We build and fly small test craft for robotics laboratories that have no workshop of their own. Several clients now study insect-like flight control. They need an indoor twin-rotor drone whose rotors each stand on a wing-like arm, and each arm must rise and fall, sweep fore and aft, and roll about its own length during flight. It carries no payload.

The clients' control software runs on an Arduino Nano 33 BLE module, 17.8 × 43.2 mm, and its USB socket must stay within reach. The craft flies in still, dry air at 15 to 30 °C and lands on a flat floor. Operators change the cell by hand between flights and charge it off the craft. They will break arms, so one arm must be replaceable with hand tools.

We have a general workshop with machine tools, sheet-metal work, printers and an electronics bench. Outside suppliers offer castings, mouldings, cut sheet, printed parts, circuit boards and catalogue components.

| Need | Target or limit |
|---|---|
| Volume | 5 craft a year |
| Flying mass | 53 g |
| Full thrust | 0.42 N per rotor; together 1.6 times the weight |
| Arm movement, other axes at their middle | 25° up and down, 25° fore and aft, 40° of roll each way |
| Aiming speed, unloaded | 600°/s |
| Steady forward flight | arms rolled 25° |
| Supply | one 3.7 V lithium cell, 2 minutes at full thrust |
| Width over turning blades, any arm angle | 310 mm at most |
| Height standing, arms level | 85 mm at most |
| Cell change | by hand, no tools |
| Materials and bought parts | €400 a craft |

The designer's answer:

**What the thrust does to a shoulder**

Two rotors at 0.42 N lift 85 g, which is 1.6 times 53 g. I start with the rotor because it sets the arm. A 76 mm propeller needs about 2.6 W of ideal air power for 0.42 N. An 8.5 × 23 mm brushed coreless motor draws 2.5 A at 3.7 V, or 9.3 W, so it has to turn 28 % of that into useful air power. That is plausible, but the thrust needs a test. A brushless motor would be more efficient, but it needs a three-phase driver. The brushed one needs a single transistor, which suits the €400.

I put the rotor axis 58 mm from the shoulder's centre and the shoulders 31.5 mm from the craft's middle. With both arms raised 30° and not swept or rolled, the inner blade tips are still 49 mm apart. A 127 mm propeller on the same arm would sweep 325 mm as the arm drops, over the width limit.

Full thrust then gives 0.42 × 0.058 = 0.024 N m at the shoulder. The weight of arm, motor and guard takes back about 0.005.

**Aiming an arm without carrying all its servos**

The obvious shoulder is three servos in a stack, each carrying the next. The elevation servo alone would hold 0.019 N m, and two servos a side would ride on moving parts. The 2.2 g servo I want stalls at 0.034 N m, and I count half of that, 0.017, as its steady rating. The stack goes over that rating at full thrust, and bigger elevation servos would add mass.

So I use a spherical five-bar. Two servos sit in the frame, coaxial and facing each other. Each turns a crank whose elbow stands 60° from the servo axis. Two more links, each spanning 90°, join the elbows to the arm's axis. Cranks turned together raise the arm; turned against each other they sweep it. Both servos share the lift, about 0.010 N m each at full thrust. Only the third servo, which rolls the arm, moves with the shoulder. Its case lies close to the shoulder's centre, in an 18.8 mm gap between the crank screws' heads.

Rolling the arm costs more, because the thrust then also pushes in sweep. A crank feels 0.87 of that moment. Holding 61 g with the arms at 25° asks 0.0063 + 0.0070 = 0.013 N m of the harder-worked servo. The rotor's reaction torque adds up to about 0.0015, which is still inside its rating. Full thrust at 45° asks 0.0061 + 0.0148 = 0.021 N m before the rotor's reaction torque. That is over the rating and under stall, so the controller may allow it only in bursts.

The roll servo has an easy job, since the thrust line crosses its axis. Motor, propeller and guard leaning at 45° ask about 0.0018 N m.

**Links that must meet in one point**

All the shoulder's own axes have to cross at its centre, so the bearing seats matter more than the links' outlines. Ten pieces a year of any one link rule out moulds, and milling curved bars costs too much. I print the links in PA12 powder, then drill and ream the seats in jigs. The seats finish 0.05 mm under what is pressed in.

Each elbow has two flanged 2 × 5 × 2.5 mm ball bearings, because a single one would rock. An M2 × 8 cap screw clamps their inner rings against an aluminium sleeve nut pressed into the other link, so no nylon lies in the clamp and none can creep out of it. At the arm's root a 5 × 8 × 2.5 mm bearing in link 3's ring runs on an aluminium journal. It closes the five-bar and takes part of the thrust's bending off the roll servo's shaft.

The crank bars are 3 × 5.2 mm and link 3's bow is 2.8 × 3.8 mm. The arm rises from its hub in a riser 3 mm thick and 4.2 mm wide, which fits between the servo's output and the ring. Full thrust bends it with 0.42 × 41.5 = 17 N mm, or 2.8 MPa. Printed PA12 breaks near 45 MPa. Even with the stress trebled at the riser's corners that leaves a factor of five, so strength under thrust is no problem; stiffness is. I estimate 3.3 mm of movement at the motor at full thrust, still to be tested.

From the riser a beam with three windows grows from 4.4 mm deep to about 7.4 mm at a slit collar, which grips 5 mm of the motor. One M1.6 screw and a lock nut close it.

The servos' own moulded horns are cut to one arm and bonded into pockets, so I never have to print a 28-tooth spline. The nearest tooth may leave 6.4° of error, which the controller trims out.

**A rim round the blades**

Bare blades can cut a hand, so each propeller turns inside a printed guard of 1.3 g. Its rim is 1.4 mm wide and 2.2 mm high and stands 2 mm outside the tips. Six spokes carry it from below the blades. They start at a sleeve that sits on the motor's top and is bonded there with silicone, so a broken guard can be cut free.

No part of a guard comes within 48 mm of its shoulder's centre, so it clears shoulder, frame and leads in every pose. The two guards stay at least 21 mm apart.

**A frame that is also the undercarriage**

The propeller hub's top stands 51.5 mm above the shoulder. With 85 mm allowed there is no room for a tall undercarriage. I stand the frame servos upright and let the seats of their lower tabs run down as feet, 22.5 mm below the shoulders.

The frame could be one print. But its trusses want the layers across the craft, and the cell's latch wants them level. Three prints give both: two identical bulkheads and a keel, pegged and screwed together through the 34 × 52.5 mm carrier board. The bulkheads are open at the sides, so a finished shoulder slides in.

**Cell, board and leads**

Two rotors, servos and controller take 5.7 A at full thrust. A 230 mAh cell lasts 0.23 × 60 / 5.7 = 2.4 minutes; 150 mAh would give 1.6. The cell slides into the keel from the front, over a sprung latch and against two foam pads.

I use a flight cell without a protection chip, since a trip would drop the craft. A 15 A fuse on the board covers shorts beyond it, and the power plug is the main switch.

A cell left plugged in after a flight would run flat, and recharging it then can start a fire. So servos and controller are fed through a self-holding transistor switch on the board, which turns on when the cell is plugged in. Once the rotors stand still and the cell has stayed under 3.5 V for ten seconds, the controller releases the switch, and it stays off until the plug is pulled. While a rotor is running the controller never releases it. Each board is tried for both on the bench before it flies.

The controller is soldered flat on the FR4 board without headers, its USB socket facing a notch at the rear that leaves room for the plug. Each rotor has a low-side MOSFET and a current shunt, so a blocked one can be cut off. Servo and motor sockets face outward under the board, between the bulkheads. The motor leads lie in a groove under the beam, tied twice, then loop with slack over the roll servo.

**Assembly and a broken arm**

Horns, bearings and nuts go into the links first. Each crank goes on its servo with the servo held at mid-travel. The inner chain takes the roll servo, arm and motor; the outer chain's ring then slides under the beam up to the arm's hub, and journal and long screw close the loop. Keel, board and bulkheads are screwed together, the shoulders slide in, four tab screws hold each, and the leads are plugged in. Guards, propellers and cell come last, in that order. To change an arm, the operator unplugs that shoulder, takes out its four screws and opens the loop on the bench.

**Check against the brief**

The stronger rotors asked for below aren't in the model yet; they, the buyer's answer on mass and the costing hold up its release.

- Volume: met in method; nothing needs a mould or die.
- Mass, 53 g: missed. The bought parts, small screws aside, already weigh 40 g, and I estimate 61 g in all without leads. Over 8 g would have to come out of the other 21 g, and the arms already give. Leads and stronger motors will add more. Will the buyer take a heavier craft?
- Thrust, 0.42 N per rotor: to be tested with the guards on, since their spokes stand in the air stream and may take 2 or 3 % of it. Lift of 1.6 times the weight: missed, 85 / 61 = 1.39 at best. It takes 1.6 × 61 / 2 = 49 g per rotor before leads, 15 % more than now, besides what the spokes take. A larger propeller alone would slow the motor, which already draws half its blocked current, and gain about 7 %, so a stronger motor with a propeller to match must be chosen and tested, at some cost in flying time.
- Arm movement: met, with 30°, 30° and 45° each way. The corners are smaller: at 25° down, crank travel leaves about 20° of sweep.
- Aiming speed: met, 800°/s unloaded. Under thrust it will be lower.
- Steady flight at 25° of roll: to be tested. At 61 g the servos allow it, with about 0.015 N m against 0.017; leads and stronger rotors will narrow that, so the sum must be done again.
- Supply: 3.7 V met; 2.4 minutes by capacity, to be tested because the controller lands at 3.2 V. Two minutes allow 0.23 × 60 / 2 = 6.9 A in all, so stronger rotors may draw 3.1 A each at most. At today's efficiency 49 g already takes 2.5 × 1.15^1.5 = 3.1 A, so leads and spokes call for a more efficient rotor or a larger cell.
- Width: met, about 280 mm over the blades and 286 mm over their guards at the worst angle, near 27° down. New propellers over 110 mm would miss it, and over 103 mm their guards would stand past it.
- Height: met, 74 mm.
- Flat floor: met with the arms level, on four feet 3.6 mm below the keel. At 30° down and 45° of roll a guard hangs about 10 mm below them, so the control program must level the arms before landing.
- Air at 15 to 30 °C: not shown. At full thrust each winding makes about 2.5² × 0.74 = 4.6 W of heat, so the motor's temperature and the nylon collar's grip must be tested at 30 °C.
- Cell change by hand: met; 2.5 N on the latch's nose frees it.
- USB socket within reach: met, it is open to the rear.
- Arm replacement with hand tools: met; I supply spare arms with their horns already bonded in.
- Cost: not costed; prices for prints, turned parts, board and catalogue parts must be added up before release. Catalogue servos with their own horns, brushed motors, printed nylon and one bulkhead pattern serve it.

Two weak spots stay open: the arms give under thrust, and the roll servos' shafts still carry the rest of its bending. That share must be worked out against what the servo's bearings take, and link 3's bow and the riser stiffened if the arms aim too loosely.

Two dangers are smaller but not gone. The guards are open above and below, so hands must stay off until the rotors stand still; how hard a push bends a rim into the blades has to be tested. After the cut-off about 10 µA still leaks, or 7 mAh a month, so the cell should still be unplugged after every flight. One found under 3 V is thrown away, not recharged.

design.py (build123d, millimetres) builds the pieces and their assembly, and ends with product, the parts list, where each made piece names the folder of its shop programs. Its other words: bodies: what moves as one, the first standing still; joins: how the copies of a body hold; joints: a tree, each at 0 in the pose drawn; loops: pins that close a linkage; cables: drawn only; order: each copy with the way it comes from, and how far; show: about six seconds of the product at work; limbs: a latch, tab or flap that bends as part of its piece; yearly: how many are made in a year; spec: the ratings, loads, sizes and flows of such a product; drives: what moves each axis; tools: tool points with their payload; balances: it walks, flies, swims or balances. Part 1 of 2:

FILE: design.py
"""Twin-rotor research drone. Each shoulder is a spherical five-bar that two frame servos drive
(elevation and sweep); it carries a third servo, which rolls the arm (tilt)."""

from math import asin, atan, cos, degrees, pi, radians, sin, tan

from build123d import *


# ---- airframe; heights named _W are measured from the shoulders' level
SHOULDER_X = 31.5
SHOULDER_Z = 22.5  # the feet reach 3.6 below the keel, and below cranks and bows in every pose
DEPTH = 67

# ---- pose of each arm: elevation, sweep and tilt in its shoulder's frame, and the blades' angle
POSES = {"right": (-3, 8, -11, 40), "left": (-1, -8, 8, -42)}
SERVO_TRAVEL, CRANK_CENTRE = 45, 8  # the controller's travel each way, and its middle, where the cranks hold the arm a little raised

# ---- 2.2 g servo: z along its output from the base, x along the case from the output
SERVO_WIDTH, SERVO_LENGTH, SERVO_HEIGHT, SERVO_TOWER = 8.2, 18, 15, 18
SERVO_NEAR = -SERVO_WIDTH / 2
SERVO_FAR = SERVO_NEAR + SERVO_LENGTH
SERVO_LEAD_Z = 1.5
TAB_Z, TAB_THICK, TAB_WIDTH, TAB_REACH = 10, 1, 3.4, 1.8
TAB_HOLES = (SERVO_NEAR - TAB_REACH, SERVO_FAR + TAB_REACH)
SPLINE_D, SPLINE_ROOT, SPLINE_TEETH = 3.9, 3.6, 28  # the 3.9 mm, 28-tooth servo spline
SPLINE_TIP, SPLINE_GRIP, SPLINE_THREAD = 20.5, 2.2, 5.5
SEAT_PLAY = 0.2

# ---- the servo's own horn, cut to one short arm and bonded into a pocket of its link
HORN_D, HORN_WEB, HORN_REACH, HORN_WIDTH, HORN_THICK = 5.4, 0.8, 5.6, 3.2, 1.1
BOND_GAP, POCKET_DEEP, POCKET_WALL = 0.15, 1.3, 0.9

# ---- screws
SCREW_D, SCREW_PITCH, SCREW_CLEAR = 1.6, 0.35, 1.8  # M1.6
TAPPING_D, TAPPING_CLEAR, PILOT_D, BOSS_D = 1.4, 1.6, 1.1, 3.6  # 1.4 mm screws for plastics

# ---- five-bar: radii are measured from the shoulder's centre
CRANK_ARC = 60
CRANK_SEAT = DEPTH / 2 - SPLINE_TIP
HUB_WEB = 1.2
CRANK_FLOOR = CRANK_SEAT - HORN_WEB  # of the horn's pocket
CRANK_BAR, BOW_BAR = (3, 5.2, 0.8), (2.8, 3.8, 0.9)  # thickness, width, edge radius
ELBOW_BEARING = (2, 5, 2.5, 6.2)  # MF52ZZ: bore, outside, width, flange
RING_BEARING = (5, 8, 2.5, 9.2)  # MF85ZZ
FLANGE, LEAD_IN = 0.6, 0.3
PRESS = 0.05  # finished seats in the nylon are this much under what is pressed into them
ELBOW_STACK = 2 * ELBOW_BEARING[2]
END_FLOAT = 0.25  # under the second flange, so that a long print cannot preload the balls
BARREL_D, BARREL_LENGTH = 7.4, ELBOW_STACK - 2 * FLANGE - END_FLOAT
ELBOW_1, ELBOW_2 = 9.7, 8.3  # where each pin's head bears
PIN_D, PIN_PITCH, PIN_LENGTH = 2, 0.4, 8  # an M2 cap screw
NUT_D, NUT_COLLAR_D, NUT_COLLAR, NUT_NOSE_D, NUT_NOSE = 3.5, 5, 0.7, 3, 0.3  # the sleeve nut in each foot
FOOT_D, FOOT_LENGTH = 6, 3
FOOT_1, FOOT_2 = (r + ELBOW_STACK + NUT_COLLAR for r in (ELBOW_1, ELBOW_2))
RING_D, RING_AT, RING_WIDTH = 10.4, 19.4, 2.4
RING_SEAT = RING_AT + RING_WIDTH + FLANGE - RING_BEARING[2]
TILT_SERVO_AT = -7
CRADLE_THICK, CRADLE_WALL, CRADLE_WEB = 4, 1.4, 2.6
JOURNAL_SPIGOT_D, JOURNAL_SPIGOT, JOURNAL_RIM_D, JOURNAL_RIM = 3, 4, 5.8, 0.5
JOURNAL_BORE, JOURNAL_RECESS_D, JOURNAL_RECESS, JOURNAL_PLAY = 1.7, 3.3, 1.8, 0.02

# ---- arm: x along the tilt axis from the shoulder's centre
ARM_SEAT = TILT_SERVO_AT + SPLINE_TIP
ARM_FLOOR = ARM_SEAT + HORN_WEB  # of the horn's pocket
ARM_HUB_D = 6
RISER_AT, RISER_THICK, RISER_WIDTH = 15, 3, 4.4
ROTOR_X, COLLAR_TOP, COLLAR_HEIGHT, COLLAR_D, COLLAR_BEVEL = 58, 27, 8, 11, 1
BEAM_ROOT = (RISER_AT, 10.6, RISER_WIDTH, 4.4)  # x, height of the middle, width, depth
BEAM_TIP = (ROTOR_X, COLLAR_TOP - 4, 8, 7.8)
WINDOWS = ((27, 5.5, 2.2), (36, 6, 3), (45.5, 6.5, 3.8))  # x, length, height
EAR_AT, EAR_Z, EAR_D, EAR_WIDTH, SLIT = ROTOR_X + 8, COLLAR_TOP - 2.6, 5, 4.2, 1  # the clamp's ears
GROOVE_WIDTH, GROOVE_DEEP, WINDOW_RISE = 1.9, 0.9, 0.3  # the motor's leads lie in the beam's underside
LEAD_TIES, TIE_WIDTH, TIE_THICK = (23, 50.5), 0.8, 0.15

# ---- 8523 coreless motor and 3 inch propeller
MOTOR_D, MOTOR_LENGTH, SHAFT_D, SHAFT_LENGTH = 8.5, 23, 1, 5
MOTOR_GRIP = 5  # of the can in its collar, with the clamp's screw at its middle
PROP_D, PROP_PITCH, PROP_HUB_D, PROP_HUB, PROP_GAP, PROP_PRESS, BLADE_Z = 76, 30, 4, 5.5, 1, 0.02, 2.8
SKIRT_D, SKIRT_RIM, SKIRT_HEIGHT = 9, 0.6, 1.4  # the hub spreads over the motor's top
THRUST_KG = 0.0424  # of one rotor: the two lift 1.6 times 53 g
GUARD_GAP, GUARD_RIM, GUARD_RISE = 2, (1.4, 2.2), 2.8  # outside the blades' tips; the rim's width and height; its foot above the motor's top
GUARD_SLEEVE, GUARD_WALL, GUARD_LIP, GUARD_EYE_D, GUARD_SPOKES, SPOKE_WIDTH = 4, 0.8, 0.5, 5.2, 6, 1
BLADE = ((1, 1.2, 1.2), (4, 1.7, 2.2), (7.5, 2.5, 5.2), (11.5, 3, 6.9), (16, 3.1, 6.3), (21, 3, 4.8), (26, 2.7, 3.4),
         (31, 2.4, 2.3), (35, 2.1, 1.6), (PROP_D / 2, 1.4, 1))  # radius, chord ahead of and behind the blade's line

# ---- bulkheads
ARCH_THICK, STRUT_THICK, BAR_THICK, SEAT_THICK = 2.2, 2.8, 3.6, 4
BULKHEAD_Y = DEPTH / 2 - TAB_Z - TAB_THICK - SEAT_THICK / 2
KNEE, FORK, SHIN, CROWN = (17.5, -3.5), (19.5, 3.5), (21.6, -9.4), -1.4
ARCH_DEEP, STRUT_DEEP, BAR_DEEP, STRUT_EDGE = 1.9, 2.4, 2.8, 0.6
BAR = ((0, CROWN), (4, CROWN), (7.5, KNEE[1]), KNEE)  # it rises over the USB socket
ARCH = ((4.2, CROWN), (6, 4.5), FORK)
HAUNCH = ((9.5, KNEE[1]), (16.8, -5.6), SHIN)
STRUT, ANKLE = (FORK, (26, 6.3)), (25, -17.1)

# ---- carrier board, controller and cell
BOARD_W, BOARD_THICK, BOARD_WIDTH, BOARD_FRONT, BOARD_REAR, BOARD_CORNER = -8.5, 0.6, 34, -25.5, 27, 2
NOTCH_WIDTH, NOTCH_DEEP, NOTCH_CORNER = 13, 2.8, 1  # room for a USB plug
POST_X, POST_AFT, BOARD_HOLE = 14.2, 3.4, 1.8
PEG_X, PEG_D, PEG_LENGTH, PEG_HOLE = 11, 1.9, 1.7, 2.2  # pegs line up bulkheads, board and keel
POST_Y = (-BULKHEAD_Y + POST_AFT, BULKHEAD_Y + POST_AFT)
NANO_WIDTH, NANO_LENGTH, NANO_THICK, NANO_Y = 17.8, 43.2, 1.4, 1.3
HEADER_PITCH, HEADER_PINS, HEADER_ROWS, HEADER_HOLE = 2.54, 15, 15.24, 1  # Arduino Nano pads
CAPACITOR_AT, POWER_AT, POWER_PITCH = (13, -4), (-13.1, -12.9), 2
SERVO_SOCKET_X, SERVO_SOCKET_Y = 12.1, {"front": -8.8, "tilt": 8.3, "rear": 15.2}  # all plugs pass between the bulkheads
MOTOR_SOCKET_X, MOTOR_SOCKET_Y = 12.4, -0.25
CELL_WIDTH, CELL_LENGTH, CELL_THICK, CELL_FRONT, CELL_SWELL = 17, 38, 5, -15.5, 0.6
PAD_WIDTH, PAD_LENGTH, PAD_CORNER, PAD_THICK, PAD_SQUEEZE = 3.2, 5.4, 0.5, 2, 0.5

# ---- keel: a sleeve round the cell, under the board's parts
KEEL_FLOOR, KEEL_WALL, KEEL_ROOF, ROOF_GAP, KEEL_SIDE, KEEL_EYE, KEEL_PLAY, KEEL_POST = 1.6, 1, 0.8, 1.8, 1.6, 1.5, 0.4, 3.4
KEEL_WINDOWS = ((-14.6, -6.4), (-4.8, 4.3), (5.9, 21.4))  # from and to, in each wall
FLARE, FLARE_LENGTH, STOP_THICK = 1.1, 2.2, 1.2
THUMB_WIDTH, THUMB_FROM = 11.2, 9  # the slot through which the cell is pushed out
NOSE_WIDTH, NOSE_TIP = 4.4, -26
LATCH_LENGTH, LATCH_WIDTH, LATCH_SLIT, BARB_HEIGHT, BARB_TOP, BARB_RAMP = 14, 7, 0.8, 1.2, 0.7, 2.4  # the nose is the end of a latch
KEEL_DEEP = ROOF_GAP + KEEL_ROOF + CELL_SWELL + CELL_THICK
LATCH_ROOT, LATCH_BEND = CELL_FRONT + LATCH_LENGTH, 7  # degrees
STOP_AT = CELL_FRONT + CELL_LENGTH + PAD_THICK - PAD_SQUEEZE
PAD_X = (THUMB_WIDTH / 2 + CELL_WIDTH / 2 + KEEL_PLAY) / 2

UP = (Align.CENTER, Align.CENTER, Align.MIN)


# ---------------------------------------------------------------- features used throughout
def rod(d, z0, z1, on=Plane.XY, mode=Mode.ADD):
    """A cylinder along the normal of a plane."""
    with Locations(on.offset(z0)):
        Cylinder(d / 2, z1 - z0, align=UP, mode=mode)


def bore(d, z0, z1, on=Plane.XY):
    rod(d, z0, z1, on, Mode.SUBTRACT)


def lead_in(d, z, way, on=Plane.XY, size=LEAD_IN):
    """Chamfers the mouth of a bore at z; way is 1 where the mouth looks along the normal."""
    with Locations(on.offset(z - way * size / 2)):
        Cone(*(d / 2, d / 2 + size)[::way], size, mode=Mode.SUBTRACT)


def block(x0, x1, y0, y1, z0, z1, mode=Mode.ADD):
    with Locations(((x0 + x1) / 2, (y0 + y1) / 2, (z0 + z1) / 2)):
        Box(abs(x1 - x0), abs(y1 - y0), abs(z1 - z0), mode=mode)


def section(*points):
    """The half section (radius, z) of a round part."""
    with BuildSketch(Plane.XZ) as half:
        Polygon(*points, align=None)
    return half.sketch


def sharp_corners(sketch):
    def heading(edge, corner):
        return edge % (0 if (edge @ 0 - Vector(corner)).length < 1e-4 else 1)

    meeting = {corner: [edge for edge in sketch.edges() if corner in edge.vertices()] for corner in sketch.vertices()}
    return [corner for corner, (a, b) in meeting.items() if abs(heading(a, corner).dot(heading(b, corner))) < 0.999]


def spline_section(on):
    with BuildSketch(on) as teeth:
        Polygon(*[(d / 2 * cos(a := k * pi / SPLINE_TEETH), d / 2 * sin(a)) for k, d in enumerate((SPLINE_D, SPLINE_ROOT) * SPLINE_TEETH)], align=None)
    return teeth.sketch


def horn_section(on, grown=0.0):
    """The horn's hub and arm; the arm lies along the plane's x."""
    with BuildSketch(on) as outline:
        Circle(HORN_D / 2 + grown)
        with Locations((HORN_REACH / 2, 0)):
            RectangleRounded(HORN_REACH + 2 * grown, HORN_WIDTH + 2 * grown, 0.6 + grown)
    return outline.sketch


def horn_pad(floor):
    """Web and wall round a horn's pocket; the plane lies on the pocket's floor and looks toward the servo."""
    extrude(horn_section(floor.offset(-HUB_WEB), BOND_GAP + POCKET_WALL), HUB_WEB + POCKET_DEEP, floor.z_dir)


def horn_pocket(floor):
    """Keys the horn by its arm. The wall's rim is faced and led in."""
    extrude(horn_section(floor, BOND_GAP), POCKET_DEEP + 3, floor.z_dir, mode=Mode.SUBTRACT)
    lead_in(HORN_D + 2 * BOND_GAP, POCKET_DEEP, 1, floor)
    bore(HORN_D + 2 * (BOND_GAP + LEAD_IN), POCKET_DEEP, POCKET_DEEP + 3, floor)


def polar(r, angle):
    """A point in a crank's plane, angle degrees from its servo's axis."""
    return r * sin(radians(angle)), r * cos(radians(angle))


def bow(points, thick, width, edge):
    """A bar of rounded section along an arc through three points of the XZ plane."""
    path = Edge.make_three_point_arc(*[(x, 0, z) for x, z in points])
    with BuildSketch(Plane(path @ 0, x_dir=(0, 1, 0), z_dir=path % 0)) as profile:
        RectangleRounded(width, thick, edge)
    sweep(profile.sketch, path)


CRANK_ELBOW = Plane.XY.rotated((0, CRANK_ARC, 0))
BOW_ELBOW = Plane((0, 0, 0), x_dir=(1, 0, 0), z_dir=(0, 0, -1))
CRADLE_ELBOW = Plane((0, 0, 0), x_dir=(1, 0, 0), z_dir=(0, -cos(radians(CRANK_ARC)), -sin(radians(CRANK_ARC))))
TILT_AXIS = Plane((0, 0, 0), x_dir=(0, 0, 1), z_dir=(1, 0, 0))


CRANK_POCKET = Plane.XY.offset(CRANK_FLOOR)
ARM_POCKET = Plane((ARM_FLOOR, 0, 0), x_dir=(0, 0, 1), z_dir=(-1, 0, 0))


def crank_socket():
    """The horn's pocket and the centre screw's hole in a crank's hub."""
    horn_pocket(CRANK_POCKET)
    bore(SCREW_CLEAR, -HUB_WEB, 0, CRANK_POCKET)


def bearing_bore(head, on, stock):
    """The seat of an elbow's two flanged bearings, one pressed in from each end until they meet; pin and nut keep their flanges captive."""
    seat, start, end = ELBOW_BEARING[1] - PRESS, head + FLANGE, head + FLANGE + BARREL_LENGTH
    bore(seat - stock, start, end, on)
    for mouth, way in ((start, -1), (end, 1)):
        lead_in(seat, mouth, way, on)
        bore(ELBOW_BEARING[3] + 0.6, *sorted((mouth, mouth + 2 * way)), on)


def nut_bore(foot, on, stock):
    """The seat of an elbow's sleeve nut in a foot, with a flat for its collar."""
    bore(NUT_D - PRESS - stock, foot, foot + FOOT_LENGTH + 1, on)
    lead_in(NUT_D - PRESS, foot, -1, on)
    bore(BARREL_D + 0.6, foot - 2, foot, on)


# ---------------------------------------------------------------- made pieces
# The links are drawn finished. With stock, a link is the blank for the printer, its seats that much under size.
def make_link_1(stock=0.0):
    """Crank of the outer chain, with the bearings of its elbow."""
    with BuildPart() as link:
        horn_pad(CRANK_POCKET)
        rod(BARREL_D, ELBOW_1 + FLANGE, ELBOW_1 + FLANGE + BARREL_LENGTH, CRANK_ELBOW)
        bow((polar(12.6, 22), polar(12.4, 36), polar(12.1, 52)), *CRANK_BAR)
        crank_socket()
        bearing_bore(ELBOW_1, CRANK_ELBOW, stock)
    return link.part


def make_link_2(stock=0.0):
    """Crank of the inner chain; its foot takes the elbow's nut."""
    with BuildPart() as link:
        horn_pad(CRANK_POCKET)
        rod(FOOT_D, FOOT_2, FOOT_2 + FOOT_LENGTH, CRANK_ELBOW)
        bow((polar(13.6, 19), polar(15.7, 38), polar(15.8, 57)), *CRANK_BAR)
        crank_socket()
        nut_bore(FOOT_2, CRANK_ELBOW, stock)
    return link.part


def make_link_3(stock=0.0):
    """Quarter bow from link 1's elbow to the ring round the tilt axis."""
    seat, ring_middle, ring_end = RING_BEARING[1] - PRESS, RING_AT + RING_WIDTH / 2, RING_AT + RING_WIDTH
    with BuildPart() as link:
        rod(RING_D, RING_AT, ring_end, TILT_AXIS)
        rod(FOOT_D, FOOT_1, FOOT_1 + FOOT_LENGTH, BOW_ELBOW)
        bow(((ring_middle - 0.3, -3.4), (14.8, -14.4), (1.2, -16.7)), *BOW_BAR)
        bore(seat - stock, RING_AT - 1, ring_end, TILT_AXIS)
        lead_in(seat, ring_end, 1, TILT_AXIS)
        bore(RING_BEARING[3] + 0.4, ring_end, ring_end + 1, TILT_AXIS)
        nut_bore(FOOT_1, BOW_ELBOW, stock)
    return link.part


CRADLE_AT = TILT_SERVO_AT + TAB_Z + TAB_THICK


def make_link_4(stock=0.0):
    """Closed cradle of the tilt servo, with the bearings of link 2's elbow."""
    seat = SERVO_WIDTH / 2 + SEAT_PLAY
    spine, top, bottom = -seat - CRADLE_WALL / 2, TAB_HOLES[1] - 0.8, TAB_HOLES[0] + 0.8
    web = [CRADLE_ELBOW.from_local_coords((0, way * CRADLE_WEB / 2, ELBOW_2 + FLANGE + BARREL_LENGTH)) for way in (1, -1)]
    window = Pos(0, SERVO_NEAR + SERVO_LENGTH / 2) * Rectangle(2 * seat, SERVO_LENGTH + 2 * SEAT_PLAY)
    with BuildPart() as link:
        with BuildSketch(Plane.YZ.offset(CRADLE_AT)):
            with BuildLine():
                FilletPolyline((0, top), (spine, top), (spine, bottom), (0, bottom), radius=1)
            trace(line_width=CRADLE_WALL)
            mirror(about=Plane.YZ)
            with Locations(*[(0, z) for z in TAB_HOLES]):
                Circle(BOSS_D / 2)
            Polygon((-seat - CRADLE_WALL, -2), *sorted((corner.Y, corner.Z) for corner in web), (0, TAB_HOLES[0] - 1), (0, SERVO_NEAR), align=None)
            add(window, mode=Mode.SUBTRACT)
            with Locations(*[(0, z) for z in TAB_HOLES]):
                Circle(PILOT_D / 2, mode=Mode.SUBTRACT)
        extrude(amount=CRADLE_THICK)
        extrude(Plane.YZ.offset(CRADLE_AT + LEAD_IN) * window, -LEAD_IN, taper=-45, mode=Mode.SUBTRACT)
        with BuildSketch(CRADLE_ELBOW.offset(ELBOW_2 + FLANGE)):
            Circle(BARREL_D / 2)
            Polygon((1, -BARREL_D / 2 + 0.3), (CRADLE_AT + CRADLE_THICK, -CRADLE_WEB / 2), (CRADLE_AT + CRADLE_THICK, CRADLE_WEB / 2),
                    (1, BARREL_D / 2 - 0.3), align=None)
        extrude(amount=BARREL_LENGTH)
        bearing_bore(ELBOW_2, CRADLE_ELBOW, stock)
    return link.part


def beam_at(x):
    """Height of the middle, width and depth of the arm's beam at x."""
    share = (x - BEAM_ROOT[0]) / (BEAM_TIP[0] - BEAM_ROOT[0])
    return [a + share * (b - a) for a, b in zip(BEAM_ROOT[1:], BEAM_TIP[1:])]


BEAM_SLOPE = degrees(atan((BEAM_TIP[1] - BEAM_ROOT[1]) / (BEAM_TIP[0] - BEAM_ROOT[0])))
ROTOR_AXIS = Plane.XY.shift_origin((ROTOR_X, 0, 0))


def beam_section(x, grown=0.0):
    z, width, depth = beam_at(x)
    with BuildSketch(Plane.YZ.offset(x)) as outline:
        with Locations((0, z)):
            RectangleRounded(width + 2 * grown, depth + 2 * grown, width / 5 + grown)
    return outline.sketch


def groove_at(x):
    """Height of the floor of the leads' groove."""
    z, _, depth = beam_at(x)
    return z - depth / 2 + GROOVE_DEEP


def make_link_5(stock=0.0):
    """The arm: hub with the horn's pocket, riser, tapered beam with three windows, and the motor's slit collar."""
    collar_foot, collar = COLLAR_TOP - COLLAR_HEIGHT, ROTOR_X + COLLAR_D / 2
    with BuildPart() as arm:
        with BuildSketch(Plane.XZ):
            Polygon((ROTOR_X, collar_foot), (collar - COLLAR_BEVEL, collar_foot), (collar, collar_foot + COLLAR_BEVEL),
                    (collar, COLLAR_TOP), (ROTOR_X, COLLAR_TOP), align=None)
        revolve(axis=Axis(ROTOR_AXIS.origin, (0, 0, 1)))
        loft([beam_section(x) for x in (RISER_AT, ROTOR_X)])
        with BuildSketch(Plane.XZ):
            for x, length, height in WINDOWS:
                with Locations((x, beam_at(x)[0] + WINDOW_RISE)):
                    RectangleRounded(length, height, 0.45 * height, rotation=BEAM_SLOPE)
        extrude(amount=COLLAR_D / 2, both=True, mode=Mode.SUBTRACT)
        with BuildSketch(Plane.XZ):
            Polygon((RISER_AT, 0), (RISER_AT + RISER_THICK, 0), (RISER_AT + RISER_THICK, 7.5), (RISER_AT + 5, 11.5),
                    (RISER_AT, 11.5), align=None)
        extrude(amount=RISER_WIDTH / 2 - 0.1, both=True)
        with BuildSketch():
            Polygon((ARM_FLOOR, 0), (RING_SEAT, 0), (RING_SEAT, ARM_HUB_D / 2 - 0.2), (RING_SEAT - 0.2, ARM_HUB_D / 2),
                    (ARM_FLOOR, ARM_HUB_D / 2), align=None)
        revolve(axis=Axis.X)
        horn_pad(ARM_POCKET)
        with BuildSketch(Plane.XZ):
            with Locations((EAR_AT, EAR_Z)):
                Circle(EAR_D / 2)
            Polygon((ROTOR_X + 3, collar_foot + 0.4), (EAR_AT + 0.9, EAR_Z - 2.3), (EAR_AT, EAR_Z + EAR_D / 2),
                    (ROTOR_X + 3, EAR_Z + EAR_D / 2), align=None)
            with Locations((EAR_AT, EAR_Z)):
                Circle(SCREW_CLEAR / 2, mode=Mode.SUBTRACT)
        extrude(amount=EAR_WIDTH / 2, both=True)
        # groove for the motor's leads
        with BuildSketch(Plane.XZ):
            start, end = LEAD_TIES[0] - 1, ROTOR_X - COLLAR_D / 2 - 0.5
            Polygon((start - 1.5, groove_at(start) - 1.8), (ROTOR_X, groove_at(end) - 2), (ROTOR_X, groove_at(end)),
                    (end, groove_at(end)), (start, groove_at(start)), align=None)
        extrude(amount=GROOVE_WIDTH / 2, both=True, mode=Mode.SUBTRACT)
        # motor seat, way out for its leads, and the slit through which they slip in
        bore(MOTOR_D, COLLAR_TOP - MOTOR_GRIP, COLLAR_TOP, ROTOR_AXIS)
        lead_in(MOTOR_D, COLLAR_TOP, 1, ROTOR_AXIS)
        bore(5.5, collar_foot - 2, COLLAR_TOP, ROTOR_AXIS)
        block(ROTOR_X, EAR_AT + EAR_D, -SLIT / 2, SLIT / 2, collar_foot - 1, COLLAR_TOP + 1, Mode.SUBTRACT)
        # the hub bears on the horn's whole face, and the journal on the hub
        horn_pocket(ARM_POCKET)
        bore(JOURNAL_SPIGOT_D - stock, ARM_FLOOR, RING_SEAT, TILT_AXIS)
        lead_in(JOURNAL_SPIGOT_D, RING_SEAT, 1, TILT_AXIS)
    return arm.part


def truss(thick, *runs):
    """Bars of one thickness with rounded edges, each along a polyline of the XZ plane and to its own depth, on both sides."""
    with BuildPart() as bars:
        with BuildSketch(Plane.XZ) as outline:
            for points, deep in runs:
                with BuildLine():
                    FilletPolyline(*points, radius=3)
                trace(line_width=deep)
                with Locations(points[0], points[-1]):
                    Circle(deep / 2)
            split(bisect_by=Plane.YZ)
            mirror(about=Plane.YZ)
            if corners := sharp_corners(outline.sketch):
                fillet(corners, 0.8)
        extrude(amount=thick / 2, both=True)
        fillet([edge for face in bars.faces().filter_by(Axis.Y) for edge in face.edges()], STRUT_EDGE)
    return bars.part


def make_bulkhead():
    """Truss that holds one servo of each shoulder by its tabs. x as in the product, z from the shoulders' level."""
    upper, lower = [(SHOULDER_X, -x) for x in TAB_HOLES]
    heel, post_top = (SHOULDER_X, ANKLE[1] + 0.3), KNEE[1] - 0.3
    with BuildPart() as bulkhead:
        add(truss(ARCH_THICK, (ARCH, ARCH_DEEP)))
        add(truss(STRUT_THICK, ((*STRUT, upper), STRUT_DEEP), ((KNEE, SHIN, ANKLE, heel), STRUT_DEEP)))
        add(truss(BAR_THICK, (BAR, BAR_DEEP), ((FORK, KNEE, SHIN), BAR_DEEP), (HAUNCH, BAR_DEEP)))
        for side in (1, -1):
            # seats for the servo's tabs; the lower one is also a foot
            with BuildSketch(Plane.XZ):
                with Locations((side * upper[0], upper[1])):
                    Circle(BOSS_D / 2)
                with Locations((side * lower[0], (lower[1] + BOSS_D / 2 - SHOULDER_Z) / 2)):
                    RectangleRounded(BOSS_D + 0.6, lower[1] + BOSS_D / 2 + SHOULDER_Z, 1.2)
            extrude(amount=SEAT_THICK / 2, both=True)
            with BuildSketch(Plane.XZ):
                with Locations((side * SHOULDER_X, -SERVO_NEAR - SERVO_LENGTH / 2)):
                    Rectangle(SERVO_WIDTH + 2 * SEAT_PLAY, SERVO_LENGTH + 2 * SEAT_PLAY)
                with Locations(*[(side * x, z) for x, z in (upper, lower)]):
                    Circle(PILOT_D / 2)
            extrude(amount=SEAT_THICK, both=True, mode=Mode.SUBTRACT)
            # post that the carrier board is screwed to, and its peg
            with BuildSketch(Plane.XY.offset(BOARD_W)):
                with Locations((side * POST_X, POST_AFT)):
                    Circle(BOSS_D / 2)
                with Locations((side * (POST_X + PEG_X) / 2, POST_AFT)):
                    SlotCenterToCenter(POST_X - PEG_X, PEG_D + 0.9)
            extrude(amount=post_top - BOARD_W)
            with BuildSketch(Plane.YZ.offset(side * POST_X)):
                Polygon((0, KNEE[1] - 1), (POST_AFT - 1, BOARD_W + 1), (POST_AFT - 1, post_top), (0, KNEE[1] + 1), align=None)
            extrude(amount=1.2, both=True)
            rod(PEG_D, BOARD_W - PEG_LENGTH, BOARD_W, Plane.XY.shift_origin((side * PEG_X, POST_AFT, 0)))
            chamfer(bulkhead.edges(Select.LAST).sort_by(Axis.Z)[0], LEAD_IN)
            bore(PILOT_D, BOARD_W, post_top, Plane.XY.shift_origin((side * POST_X, POST_AFT, 0)))
    return bulkhead.part


def make_keel():
    """Sleeve for the cell; it ties the bulkheads together. z = 0 is the board's underside.
    The cell slides in from the front, tail first, over the latch and against the pads. When the nose is bent away the pads
    start it out, and a fingertip in the floor's slot pushes it on."""
    inner, floor, ceiling = CELL_WIDTH / 2 + KEEL_PLAY, -KEEL_DEEP - KEEL_FLOOR, -ROOF_GAP - KEEL_ROOF
    outer, front, rear = inner + KEEL_WALL, POST_Y[0] - KEEL_POST / 2, STOP_AT + STOP_THICK
    with BuildPart() as keel:
        block(-outer, outer, front, rear, floor, -ROOF_GAP)
        block(-inner, inner, front, front + FLARE_LENGTH, -ROOF_GAP, FLARE - ROOF_GAP)
        for side in (1, -1):
            for y, foot in zip(POST_Y, (outer + FLARE, outer)):
                with BuildSketch(Plane.XZ.offset(-y)):
                    Polygon(*[(side * x, z) for x, z in ((inner, floor), (foot, floor), (PEG_X + 1.7, -KEEL_EYE), (PEG_X + 1.7, 0), (inner, 0))][::side], align=None)
                extrude(amount=KEEL_POST / 2, both=True)
                with BuildSketch(Plane.XY.offset(-KEEL_EYE)):
                    with Locations((side * (POST_X + outer + 1) / 2, y)):
                        SlotCenterToCenter(POST_X - outer - 1, 4)
                    with Locations((side * POST_X, y)):
                        Circle(BOARD_HOLE / 2, mode=Mode.SUBTRACT)
                extrude(amount=KEEL_EYE)
                peg = Plane.XY.shift_origin((side * PEG_X, y, 0))
                bore(PEG_HOLE, BOARD_THICK - PEG_LENGTH - 0.4, 0, peg)
                lead_in(PEG_HOLE, 0, 1, peg)
            for start, end in KEEL_WINDOWS:
                block(side * (inner - 0.3), side * outer, start, end, KEEL_SIDE - KEEL_DEEP, 0, Mode.SUBTRACT)
        # the cell's room, flared at the sides and the roof
        block(-inner, inner, front, STOP_AT, -KEEL_DEEP, ceiling, Mode.SUBTRACT)
        for y, flare in ((front, FLARE), (front + FLARE_LENGTH, 0)):
            with BuildSketch(Plane.XZ.offset(-y)):
                with Locations((0, -KEEL_DEEP)):
                    Rectangle(2 * (inner + flare), KEEL_DEEP + ceiling + flare, align=(Align.CENTER, Align.MIN))
        loft(mode=Mode.SUBTRACT)
        # a notch in the roof lets a fingertip push the cell home
        with BuildSketch(Plane.XY.offset(ceiling)):
            with Locations((0, front)):
                RectangleRounded(THUMB_WIDTH - 2, 2 * (CELL_FRONT + 1 - front), 3)
        extrude(amount=-ceiling, mode=Mode.SUBTRACT)
        # the fingertip's slot parts the two stops; two slits free the latch
        with BuildSketch(Plane.XY.offset(floor)):
            with Locations((0, rear)):
                RectangleRounded(THUMB_WIDTH, 2 * (rear - THUMB_FROM), 4)
            with GridLocations(LATCH_WIDTH + LATCH_SLIT, 0, 2, 1):
                with Locations((0, front)):
                    SlotOverall(2 * (LATCH_ROOT - front), LATCH_SLIT, rotation=90)
        extrude(amount=ceiling - floor, mode=Mode.SUBTRACT)
        with BuildSketch(Plane.XY.offset(floor)):
            with Locations((0, (NOSE_TIP + CELL_FRONT) / 2)):
                SlotOverall(CELL_FRONT - NOSE_TIP, NOSE_WIDTH, rotation=90)
        extrude(amount=KEEL_FLOOR)
        with BuildSketch(Plane.YZ):
            with Locations((CELL_FRONT, -KEEL_DEEP)):
                Polygon((0, 0), (0, BARB_HEIGHT), (-BARB_TOP, BARB_HEIGHT), (-BARB_TOP - BARB_RAMP, 0), align=None)
        extrude(amount=LATCH_WIDTH / 2, both=True)
    return keel.part


def make_elbow_nut():
    """Sleeve nut, knurled, and pressed into a foot up to its collar. The pin clamps the bearings' inner rings against its nose (z = 0),
    so that no nylon lies in the clamp."""
    sleeve, top = NUT_D / 2, NUT_COLLAR + FOOT_LENGTH
    with BuildPart() as nut:
        revolve(section((0, 0), (NUT_NOSE_D / 2, 0), (NUT_COLLAR_D / 2, NUT_NOSE), (NUT_COLLAR_D / 2, NUT_COLLAR), (sleeve, NUT_COLLAR),
                        (sleeve, top - LEAD_IN), (sleeve - LEAD_IN, top), (0, top)))
        bore(PIN_D, 0, top)
    return nut.part


JOURNAL_TOP = RING_BEARING[2] + JOURNAL_RIM


def make_journal():
    """Carries the arm in the ring's bearing. z = 0 is the shoulder that bears on the arm's hub.
    Spigot and seat slide in by hand; the arm's screw holds the inner ring between rim and hub."""
    spigot, seat = (JOURNAL_SPIGOT_D - JOURNAL_PLAY) / 2, (RING_BEARING[0] - JOURNAL_PLAY) / 2
    with BuildPart() as journal:
        revolve(section((0, -JOURNAL_SPIGOT), (spigot - LEAD_IN, -JOURNAL_SPIGOT), (spigot, LEAD_IN - JOURNAL_SPIGOT), (spigot, 0),
                        (seat - LEAD_IN, 0), (seat, LEAD_IN), (seat, RING_BEARING[2]), (JOURNAL_RIM_D / 2, RING_BEARING[2]),
                        (JOURNAL_RIM_D / 2, JOURNAL_TOP), (0, JOURNAL_TOP)))
        bore(JOURNAL_BORE, -JOURNAL_SPIGOT, JOURNAL_TOP)
        bore(JOURNAL_RECESS_D, JOURNAL_TOP - JOURNAL_RECESS, JOURNAL_TOP)
    return journal.part


BOARD_HOLES = [(side * x, y, d) for side in (1, -1) for y in POST_Y for x, d in ((POST_X, BOARD_HOLE), (PEG_X, PEG_HOLE))]


def make_carrier_board():
    with BuildPart() as board:
        with BuildSketch():
            with Locations((0, (BOARD_FRONT + BOARD_REAR) / 2)):
                RectangleRounded(BOARD_WIDTH, BOARD_REAR - BOARD_FRONT, BOARD_CORNER)
            with Locations((0, BOARD_REAR)):
                RectangleRounded(NOTCH_WIDTH, 2 * NOTCH_DEEP, NOTCH_CORNER, mode=Mode.SUBTRACT)
            for x, y, d in BOARD_HOLES:
                with Locations((x, y)):
                    Circle(d / 2, mode=Mode.SUBTRACT)
        extrude(amount=BOARD_THICK)
    return board.part


def make_cell_pad():
    """Soft self-adhesive foam on each of the keel's stops, drawn at its free thickness; squeezed 25 %, the two hold the cell against the latch with about 2 N."""
    with BuildPart() as pad:
        with BuildSketch():
            RectangleRounded(PAD_WIDTH, PAD_LENGTH, PAD_CORNER)
        extrude(amount=PAD_THICK)
    return pad.part


def make_guard():
    """Rim round a propeller's tips, on spokes that pass below the blades. z = 0 is the motor's top, on which the sleeve's lip sits."""
    bond, tips = MOTOR_D / 2 + BOND_GAP, PROP_D / 2 + GUARD_GAP
    sleeve, rim, top = bond + GUARD_WALL, tips + GUARD_RIM[0], GUARD_RISE + GUARD_RIM[1]
    with BuildPart() as spoke:
        with BuildSketch(Plane.XZ):
            Polygon((bond + 0.3, 0.2 - GUARD_SLEEVE), (tips + 0.3, 0.1), (rim - 0.1, 1.2), (rim - 0.1, GUARD_RISE + 0.5),
                    (tips + 0.1, GUARD_RISE + 0.5), (tips + 0.1, 1.4), (bond + 0.3, 2 - GUARD_SLEEVE), align=None)
        extrude(amount=SPOKE_WIDTH / 2, both=True)
    with BuildPart() as guard:
        revolve(section((bond, -GUARD_SLEEVE), (sleeve, -GUARD_SLEEVE), (sleeve, GUARD_LIP), (GUARD_EYE_D / 2, GUARD_LIP),
                        (GUARD_EYE_D / 2, 0), (bond, 0)))
        with PolarLocations(0, GUARD_SPOKES):
            add(spoke.part)
        revolve(section((tips, GUARD_RISE), (rim, GUARD_RISE), (rim, top), (tips, top)))
    return guard.part


# ---------------------------------------------------------------- bought pieces
def make_servo_case():
    middle = SERVO_NEAR + SERVO_LENGTH / 2
    with BuildPart() as case:
        with BuildSketch():
            with Locations((middle, 0)):
                RectangleRounded(SERVO_LENGTH, SERVO_WIDTH, 0.5)
        extrude(amount=SERVO_HEIGHT)
        with BuildSketch(Plane.XZ):
            Polygon((SERVO_FAR - 3.5, SERVO_HEIGHT), (SERVO_FAR, SERVO_HEIGHT - 2), (SERVO_FAR, SERVO_HEIGHT), align=None)
        extrude(amount=SERVO_WIDTH, both=True, mode=Mode.SUBTRACT)
        for seam in (2.8, TAB_Z - 1.2):
            with BuildSketch(Plane.XY.offset(seam)):
                with Locations((middle, 0)):
                    Rectangle(SERVO_LENGTH + 1, SERVO_WIDTH + 1)
                    RectangleRounded(SERVO_LENGTH - 0.4, SERVO_WIDTH - 0.4, 0.4, mode=Mode.SUBTRACT)
            extrude(amount=0.35, mode=Mode.SUBTRACT)
        with BuildSketch(Plane.XY.offset(TAB_Z)):
            with Locations((middle, 0)):
                SlotCenterToCenter(TAB_HOLES[1] - TAB_HOLES[0], TAB_WIDTH)
            with Locations(*[(x, 0) for x in TAB_HOLES]):
                Circle(TAPPING_CLEAR / 2, mode=Mode.SUBTRACT)
        extrude(amount=TAB_THICK)
        rod(7.6, SERVO_HEIGHT, SERVO_TOWER)
        chamfer(case.edges().group_by(Axis.Z)[-1], 0.5)
        with BuildSketch(Plane.XY.offset(SERVO_HEIGHT)):
            with Locations((4, 0)):
                SlotOverall(9, 5)
        extrude(amount=1.6)
        # heads of the four case screws
        with BuildSketch():
            with Locations((middle, 0)):
                with GridLocations(SERVO_LENGTH - 2.8, SERVO_WIDTH - 2.8, 2, 2):
                    Circle(0.9)
                    Circle(0.7, mode=Mode.SUBTRACT)
                    Rectangle(0.9, 0.25)
                    Rectangle(0.25, 0.9)
        extrude(amount=0.3, mode=Mode.SUBTRACT)
        # output bush, room of the output gear, and the lead's way out
        bore(SPLINE_D + 0.1, SERVO_HEIGHT, SERVO_TOWER)
        bore(6.6, SERVO_HEIGHT - 1.1, SERVO_HEIGHT + 1.1)
        block(SERVO_NEAR, SERVO_NEAR + 0.6, -1.4, 1.4, SERVO_LEAD_Z - 0.7, SERVO_LEAD_Z + 0.7, Mode.SUBTRACT)
    return case.part


def make_servo_output():
    with BuildPart() as output:
        rod(6.4, SERVO_HEIGHT - 1, SERVO_HEIGHT + 1)
        rod(SPLINE_D, SERVO_HEIGHT, SERVO_TOWER)
        extrude(spline_section(Plane.XY.offset(SERVO_TOWER)), SPLINE_TIP - SERVO_TOWER)
        bore(SCREW_D, SPLINE_TIP - SPLINE_THREAD, SPLINE_TIP)
    return output.part


def make_servo_horn():
    """In the servo's frame, as it sits on the spline."""
    top = SPLINE_TIP + HORN_WEB
    with BuildPart() as horn:
        rod(HORN_D, SPLINE_TIP - SPLINE_GRIP, top)
        extrude(horn_section(Plane.XY.offset(top - HORN_THICK)), HORN_THICK)
        extrude(spline_section(Plane.XY.offset(SPLINE_TIP - SPLINE_GRIP)), SPLINE_GRIP, mode=Mode.SUBTRACT)
        bore(SCREW_CLEAR, SPLINE_TIP, top)
    return horn.part


def make_inner_ring(inside, outside, width, flange):
    with BuildPart() as ring:
        rod(inside + 1, 0, width)
        bore(inside, 0, width)
    return ring.part


def make_outer_ring(inside, outside, width, flange):
    """With its shields; the flange stands on z = 0."""
    shield, land = inside / 2 + 0.52, outside / 2 - 0.45
    with BuildPart() as ring:
        revolve(section((shield, 0.2), (land, 0.2), (land, 0), (flange / 2, 0), (flange / 2, FLANGE), (outside / 2, FLANGE),
                        (outside / 2, width), (land, width), (land, width - 0.2), (shield, width - 0.2)))
    return ring.part


def make_motor_can():
    """Steel shell and end cap, with the magnet on its bearing tube."""
    r, shaft, top = MOTOR_D / 2, SHAFT_D / 2 + 0.02, MOTOR_LENGTH
    with BuildPart() as can:
        revolve(section((0, 0), (r, 0), (r, top), (1.5, top), (1.5, top + 0.6), (shaft, top + 0.6), (shaft, 5), (3.1, 5),
                        (3.1, top - 1.5), (r - 0.45, top - 1.5), (r - 0.45, 2.8), (1.2, 2.8), (1.2, 1), (0, 1)))
        fillet(can.edges().filter_by(GeomType.CIRCLE).group_by(SortBy.RADIUS)[-1].sort_by(Axis.Z)[-1], 0.6)
    return can.part


def make_motor_rotor():
    """Shaft, commutator and bell winding."""
    top = MOTOR_LENGTH + SHAFT_LENGTH
    with BuildPart() as rotor:
        revolve(section((0, 1.1), (0.9, 1.1), (0.9, 3.4), (3.65, 3.4), (3.65, MOTOR_LENGTH - 2), (3.25, MOTOR_LENGTH - 2),
                        (3.25, 4.8), (SHAFT_D / 2, 4.8), (SHAFT_D / 2, top), (0, top)))
    return rotor.part


def make_propeller(hand):
    """Two twisted blades; hand 1 turns anticlockwise seen from above."""
    aerofoil = ((0, 0), (0.25, 0.42), (0.6, 0.72), (0.88, 0.55), (1, 0), (0.88, -0.3), (0.6, -0.28), (0.25, -0.2))  # along the chord, thickness
    with BuildPart() as blade:
        for radius, ahead, behind in BLADE:
            slope = min(PROP_PITCH / (2 * pi * radius), 0.45)
            thick = 1.2 - 0.7 * (radius / (PROP_D / 2)) ** 0.5
            points = [(hand * (y := u * (ahead + behind) - behind), BLADE_Z + y * slope + v * thick) for u, v in aerofoil]
            with BuildSketch(Plane.YZ.offset(radius)):
                with BuildLine():
                    add(Edge.make_spline(points[:5], parameters=range(5)))
                    add(Edge.make_spline([*points[4:], points[0]], parameters=range(5)))
                make_face()
        loft()
    with BuildPart() as propeller:
        rod(PROP_HUB_D, 0, PROP_HUB)
        fillet(propeller.edges().sort_by(Axis.Z)[-1], 1.2)
        revolve(section((0, 0), (SKIRT_D / 2, 0), (SKIRT_D / 2, SKIRT_RIM), (PROP_HUB_D / 2 - 0.5, SKIRT_HEIGHT), (0, SKIRT_HEIGHT)))
        with PolarLocations(0, 2):
            add(blade.part)
        bore(SHAFT_D - PROP_PRESS, 0, SHAFT_LENGTH - PROP_GAP)
    return propeller.part


def make_cell():
    with BuildPart() as cell:
        Box(CELL_WIDTH, CELL_LENGTH, CELL_THICK, align=(Align.CENTER, Align.MIN, Align.MIN))
        fillet(cell.edges().filter_by(Axis.Y), 1)
    return cell.part


def make_controller():
    """Arduino Nano 33 BLE without headers, soldered flat on the carrier by its castellated edges; USB toward +y."""
    with BuildPart() as nano:
        with BuildSketch():
            Rectangle(NANO_WIDTH, NANO_LENGTH)
            with GridLocations(HEADER_ROWS, (HEADER_PINS + 1) * HEADER_PITCH, 2, 2):
                Circle(0.8, mode=Mode.SUBTRACT)
            for rows in (HEADER_ROWS, NANO_WIDTH):
                with GridLocations(rows, HEADER_PITCH, 2, HEADER_PINS):
                    Circle(HEADER_HOLE / 2, mode=Mode.SUBTRACT)
        extrude(amount=NANO_THICK)
        for x, y, width, length in ((-3.6, 13.5, 2.6, 1.6), (3.5, 12.5, 3, 5), (-3.8, 7.5, 1.6, 2.8), (3.6, 5.5, 2.8, 1.6)):
            block(x - width / 2, x + width / 2, y - length / 2, y + length / 2, NANO_THICK, NANO_THICK + 0.8)
    return nano.part


def make_controller_part(width, length, height, corner=0.2):
    with BuildPart() as part:
        with BuildSketch():
            RectangleRounded(width, length, corner)
        extrude(amount=height)
    return part.part


def make_usb_socket():
    with BuildPart() as socket:
        Box(7.4, 5.4, 2.5, align=UP)
        chamfer(socket.edges().filter_by(Axis.Y).group_by(Axis.Z)[0], 0.7)
        block(-3.3, 3.3, -1, 2.7, 0.7, 2.2, Mode.SUBTRACT)
    return socket.part


def make_capacitor():
    with BuildPart() as capacitor:
        Box(5.3, 5.3, 0.8, align=UP)
        chamfer(capacitor.edges().filter_by(Axis.Z), 0.8)
        rod(5, 0.8, 5.4)
        fillet(capacitor.edges().sort_by(Axis.Z)[-1], 0.5)
    return capacitor.part


# width, depth and height of a socket, how far its mouth lies from its origin, and its plug's length inside and outside
SERVO_SOCKET, MOTOR_SOCKET = (5, 4.25, 2.9, 2.6, 3, 2), (8, 7.7, 2, 4.2, 5.5, 1.5)
POWER_SOCKET, POWER_GRIP = (6.4, 4.4, 4.5), 7


def make_socket(width, depth, height, mouth, inside, outside):
    """Side-entry socket with a key rib; the mouth looks along +x."""
    with BuildPart() as socket:
        block(mouth - depth, mouth, -width / 2, width / 2, 0, height)
        block(mouth - inside, mouth, 0.5 - width / 2, width / 2 - 0.5, 0.35, height - 0.35, Mode.SUBTRACT)
        block(mouth - inside, mouth, 0.8, 1.2, 0.35, 0.7)
    return socket.part


def make_plug(width, depth, height, mouth, inside, outside):
    with BuildPart() as plug:
        block(mouth - inside, mouth + outside, 0.49 - width / 2, width / 2 - 0.49, 0.35, height - 0.35)
        block(mouth + outside - 0.8, mouth + outside, -width / 2, width / 2, 0.2, height - 0.2)
        block(mouth - inside, mouth, 0.75, 1.25, 0.35, 0.75, Mode.SUBTRACT)
    return plug.part


def power_key(shrink):
    """The BT2.0 outline: two corners cut, so that the plug goes in one way only."""
    with BuildSketch() as outline:
        Rectangle(POWER_SOCKET[0] - shrink, POWER_SOCKET[1] - shrink)
        chamfer(outline.vertices().group_by(Axis.Y)[0], 1 - 0.3 * shrink)
    return outline.sketch


def make_power_socket():
    with BuildPart() as socket:
        extrude(power_key(0), POWER_SOCKET[2])
        extrude(Pos(0, 0, 1) * power_key(1.2), POWER_SOCKET[2], mode=Mode.SUBTRACT)
    return socket.part


def make_power_plug():
    """Its grip stands clear above the controller, and ends in a rim for the fingers."""
    with BuildPart() as plug:
        extrude(Pos(0, 0, 1) * power_key(1.18), POWER_SOCKET[2] - 1)
        extrude(Pos(0, 0, POWER_SOCKET[2]) * power_key(0.6), POWER_GRIP)
        extrude(Pos(0, 0, POWER_SOCKET[2] + POWER_GRIP) * power_key(0), -1)
    return plug.part


def make_screw(d, length, head_d, head, key):
    """ISO 4762 socket cap screw."""
    with BuildPart() as screw:
        revolve(section((0, -length), (d / 2 - 0.2, -length), (d / 2, 0.2 - length), (d / 2, 0), (head_d / 2, 0),
                        (head_d / 2, head - 0.15), (head_d / 2 - 0.1, head), (0, head)))
        with BuildSketch(Plane.XY.offset(head)):
            RegularPolygon(key / 2, 6, major_radius=False)
        extrude(amount=-0.55 * head, mode=Mode.SUBTRACT)
    return screw.part


def make_tapping_screw(length):
    """Pan head, cross recess."""
    with BuildPart() as screw:
        revolve(section((0, -length), (0.15, -length), (TAPPING_D / 2, 1.1 - length), (TAPPING_D / 2, 0), (1.33, 0),
                        (1.33, 0.65), (0.95, 1.15), (0, 1.15)))
        with Locations((0, 0, 0.55)):
            Box(1.4, 0.3, 1, align=UP, mode=Mode.SUBTRACT)
            Box(0.3, 1.4, 1, align=UP, mode=Mode.SUBTRACT)
    return screw.part


def make_nut(d, flats, hexagon, height):
    """ISO 10511 lock nut with a nylon insert."""
    with BuildPart() as nut:
        with BuildSketch():
            RegularPolygon(flats / 2, 6, major_radius=False)
        extrude(amount=hexagon)
        with Locations((0, 0, hexagon)):
            Cone(0.475 * flats, 0.4 * flats, height - hexagon, align=UP)
        bore(d, 0, height)
    return nut.part


def make_tie(x):
    """Lacing tape round the beam, over the leads' groove."""
    ends = (x - TIE_WIDTH / 2, x + TIE_WIDTH / 2)
    with BuildPart() as tie:
        loft([beam_section(end, TIE_THICK) for end in ends])
        loft([beam_section(end) for end in ends], mode=Mode.SUBTRACT)
    return tie.part


# ---------------------------------------------------------------- where the links stand
FLIP = Rot(180, 0, 0)


def crank_angles(elevation, sweep_angle):
    """Together the cranks raise the arm; against each other they sweep it."""
    spread = degrees(asin(tan(radians(sweep_angle)) / tan(radians(CRANK_ARC))))
    return elevation - spread, elevation + spread


class Shoulder:
    """The places of one side's links. The left shoulder is the right one, turned half a turn."""

    def __init__(self, name, sign):
        self.name, self.sign = name, sign
        elevation, sweep_angle, self.tilt, blades = POSES[name]
        self.angles = crank_angles(elevation, sweep_angle)
        self.base = Pos(sign * SHOULDER_X, 0, SHOULDER_Z) * Rot(0, 0, 90 - 90 * sign)
        hanging = [self.base * Plane((0, 0, 0), x_dir=(0, 0, -1), z_dir=(0, way, 0)).location for way in (1, -1)]
        self.cranks = [place * Rot(0, 0, -way * angle) for place, way, angle in zip(hanging, (1, -1), self.angles)]
        self.servos = [place * Pos(0, 0, DEPTH / 2) * FLIP for place in hanging]
        aim = self.base * Rot(0, -elevation, 0) * Rot(0, 0, sweep_angle)
        self.centre, self.axis = self.base.position, aim.x_axis.direction
        self.elbow_axes = [(crank * CRANK_ELBOW.location).z_axis.direction for crank in self.cranks]
        self.link_3, cradle = [Plane(self.centre, x_dir=self.axis, z_dir=-elbow).location for elbow in self.elbow_axes]
        self.link_4 = cradle * Rot(90 - CRANK_ARC, 0, 0)
        self.arm = aim * Rot(self.tilt, 0, 0)
        self.servos.append(self.link_4 * TILT_AXIS.location * Pos(0, 0, TILT_SERVO_AT))
        self.outputs = [crank * Pos(0, 0, DEPTH / 2) * FLIP for crank in self.cranks]
        self.outputs.append(self.arm * TILT_AXIS.location * Pos(0, 0, TILT_SERVO_AT))
        self.elbows = [self.cranks[0] * CRANK_ELBOW.location * Pos(0, 0, ELBOW_1), self.link_4 * CRADLE_ELBOW.location * Pos(0, 0, ELBOW_2)]
        self.bearings = [place for elbow in self.elbows for place in (elbow, elbow * Pos(0, 0, ELBOW_STACK) * FLIP)]
        self.journal = self.arm * TILT_AXIS.location * Pos(0, 0, RING_SEAT)
        self.ring = self.journal * Pos(0, 0, RING_BEARING[2]) * FLIP
        self.tab_screws = [servo * Pos(x, 0, TAB_Z) * FLIP for servo in self.servos for x in TAB_HOLES]
        self.clamp = self.arm * Pos(EAR_AT, 0, EAR_Z) * Rot(90 * sign, 0, 0)
        self.motor = self.arm * Pos(ROTOR_X, 0, COLLAR_TOP - MOTOR_GRIP)
        self.propeller = self.motor * Pos(0, 0, MOTOR_LENGTH + PROP_GAP) * Rot(0, 0, blades)


SIDES = RIGHT, LEFT = Shoulder("right", 1), Shoulder("left", -1)
DECK = Pos(0, 0, SHOULDER_Z + BOARD_W)
UNDER = DECK * Pos(0, 0, -BOARD_THICK)
ON_NANO = DECK * Pos(0, NANO_Y, NANO_THICK)
CELL_AT = UNDER * Pos(0, CELL_FRONT, -KEEL_DEEP)


def under_board(sign, x, y):
    return UNDER * Pos(sign * x, y, 0) * Rot(0, 0, 90 - 90 * sign) * FLIP

SERVO_SOCKETS = [under_board(s.sign, SERVO_SOCKET_X, y) for s in SIDES for y in SERVO_SOCKET_Y.values()]
MOTOR_SOCKETS = [under_board(s.sign, MOTOR_SOCKET_X, MOTOR_SOCKET_Y) for s in SIDES]

if __name__ == "__main__":
    bulkhead, link_1, link_2, link_3, link_4, link_5 = make_bulkhead(), make_link_1(), make_link_2(), make_link_3(), make_link_4(), make_link_5()
    elbow_nut, journal, cell_pad, servo_horn = make_elbow_nut(), make_journal(), make_cell_pad(), make_servo_horn()
    guard = make_guard()
    servo_case, servo_output, motor_can, motor_rotor = make_servo_case(), make_servo_output(), make_motor_can(), make_motor_rotor()
    elbow_inner, elbow_outer = make_inner_ring(*ELBOW_BEARING), make_outer_ring(*ELBOW_BEARING)
    ring_inner, ring_outer = make_inner_ring(*RING_BEARING), make_outer_ring(*RING_BEARING)
    crank_screw, arm_screw, clamp_screw = [make_screw(SCREW_D, length, 3, 1.6, 1.5) for length in (5, 12, 6)]
    tab_screw, board_screw = make_tapping_screw(5), make_tapping_screw(6)
    pin, clamp_nut = make_screw(PIN_D, PIN_LENGTH, 3.8, 2, 1.5), make_nut(SCREW_D, 3.2, 1.3, 1.78)
    root_tie, tip_tie = [make_tie(x) for x in LEAD_TIES]
    servo_socket, servo_plug = make_socket(*SERVO_SOCKET), make_plug(*SERVO_SOCKET)
    motor_socket, motor_plug = make_socket(*MOTOR_SOCKET), make_plug(*MOTOR_SOCKET)
    assembly = Compound(children=[
        UNDER * make_carrier_board(),  # Carrier board-1
        *[Pos(0, y, SHOULDER_Z) * bulkhead for y in (-BULKHEAD_Y, BULKHEAD_Y)],  # Bulkhead
        UNDER * make_keel(),  # Keel-1
        *[UNDER * Pos(s.sign * POST_X, y, -KEEL_EYE) * FLIP * board_screw for s in SIDES for y in POST_Y],  # Board screw
        *[UNDER * Pos(s.sign * PAD_X, STOP_AT, (CELL_THICK + CELL_SWELL) / 2 - KEEL_DEEP) * Rot(90, 0, 0) * cell_pad for s in SIDES],  # Cell pad
        CELL_AT * make_cell(),  # Cell-1
        DECK * Pos(0, NANO_Y, 0) * make_controller(),  # Controller-1
        ON_NANO * Pos(0, -13.4, 0) * make_controller_part(10, 10.6, 2.2, 0.6),  # Controller radio-1
        ON_NANO * Pos(0, 19.9, 0) * make_usb_socket(),  # Controller USB socket-1
        ON_NANO * Pos(-0.3, 10.4, 0) * make_controller_part(3, 2.6, 1.4, 0.8),  # Controller button-1
        ON_NANO * Pos(1.8, 0.8, 0) * make_controller_part(3.5, 3, 1),  # Controller inertial sensor-1
        ON_NANO * Pos(-5.3, 17.2, 0) * make_controller_part(2.6, 2.4, 0.8),  # Controller yellow lamp-1
        ON_NANO * Pos(5.3, 17.2, 0) * make_controller_part(2.6, 2.4, 0.8),  # Controller green lamp-1
        DECK * Pos(*CAPACITOR_AT, 0) * make_capacitor(),  # Capacitor-1
        DECK * Pos(*POWER_AT, 0) * make_power_socket(),  # Power socket-1
        DECK * Pos(*POWER_AT, 0) * make_power_plug(),  # Power plug-1
        *[place * servo_socket for place in SERVO_SOCKETS],  # Servo socket
        *[place * servo_plug for place in SERVO_SOCKETS],  # Servo plug
        *[place * motor_socket for place in MOTOR_SOCKETS],  # Motor socket
        *[place * motor_plug for place in MOTOR_SOCKETS],  # Motor plug
        *[place * servo_case for s in SIDES for place in s.servos],  # Servo case
        *[place * servo_output for s in SIDES for place in s.outputs],  # Servo output
        *[place * servo_horn for s in SIDES for place in s.outputs],  # Servo horn
        *[place * tab_screw for s in SIDES for place in s.tab_screws],  # Tab screw
        *[s.cranks[0] * link_1 for s in SIDES],  # Link 1 crank
        *[s.cranks[1] * link_2 for s in SIDES],  # Link 2 crank
        *[crank * Pos(0, 0, CRANK_FLOOR - HUB_WEB) * FLIP * crank_screw for s in SIDES for crank in s.cranks],  # Crank screw
        *[s.link_3 * link_3 for s in SIDES],  # Link 3 bow
        *[s.link_4 * link_4 for s in SIDES],  # Link 4 cradle
        *[s.arm * link_5 for s in SIDES],  # Link 5 arm
        *[place * elbow_outer for s in SIDES for place in s.bearings],  # Elbow bearing outer ring
        *[place * elbow_inner for s in SIDES for place in s.bearings],  # Elbow bearing inner ring
        *[elbow * FLIP * pin for s in SIDES for elbow in s.elbows],  # Elbow pin
        *[elbow * Pos(0, 0, ELBOW_STACK) * elbow_nut for s in SIDES for elbow in s.elbows],  # Elbow nut
        *[s.ring * ring_outer for s in SIDES],  # Ring bearing outer ring
        *[s.ring * ring_inner for s in SIDES],  # Ring bearing inner ring
        *[s.journal * journal for s in SIDES],  # Journal
        *[s.journal * Pos(0, 0, JOURNAL_TOP - JOURNAL_RECESS) * arm_screw for s in SIDES],  # Arm screw
        RIGHT.motor * motor_can,  # Right motor can-1
        RIGHT.motor * motor_rotor,  # Right motor rotor-1
        LEFT.motor * motor_can,  # Left motor can-1
        LEFT.motor * motor_rotor,  # Left motor rotor-1
        *[s.clamp * Pos(0, 0, EAR_WIDTH / 2) * clamp_screw for s in SIDES],  # Clamp screw
        *[s.clamp * Pos(0, 0, -EAR_WIDTH / 2) * FLIP * clamp_nut for s in SIDES],  # Clamp nut
        *[s.arm * root_tie for s in SIDES],  # Root tie
        *[s.arm * tip_tie for s in SIDES],  # Tip tie
        *[s.motor * Pos(0, 0, MOTOR_LENGTH) * guard for s in SIDES],  # Propeller guard
        RIGHT.propeller * make_propeller(1),  # Right propeller-1
        LEFT.propeller * make_propeller(-1),  # Left propeller-1
    ])


# ---------------------------------------------------------------- the product
def at(place, x=0, y=0, z=0):
    return list((place * Pos(x, y, z)).position)


def toward(place, x=0, y=0, z=0):
    return list(((place * Pos(x, y, z)).position - place.position).normalized())


def copies(piece, side, each=1):
    """The names of one side's copies of a piece."""
    return [f"{piece}-{SIDES.index(side) * each + k + 1}" for k in range(each)]


def put(names, way, travel):
    return {"put": names, "from": list(way), "travel": travel}


bodies, joins, joints, loops, drives, tools, shoulder_steps, last_steps = {"frame": []}, [], [], [], [], [], [], []
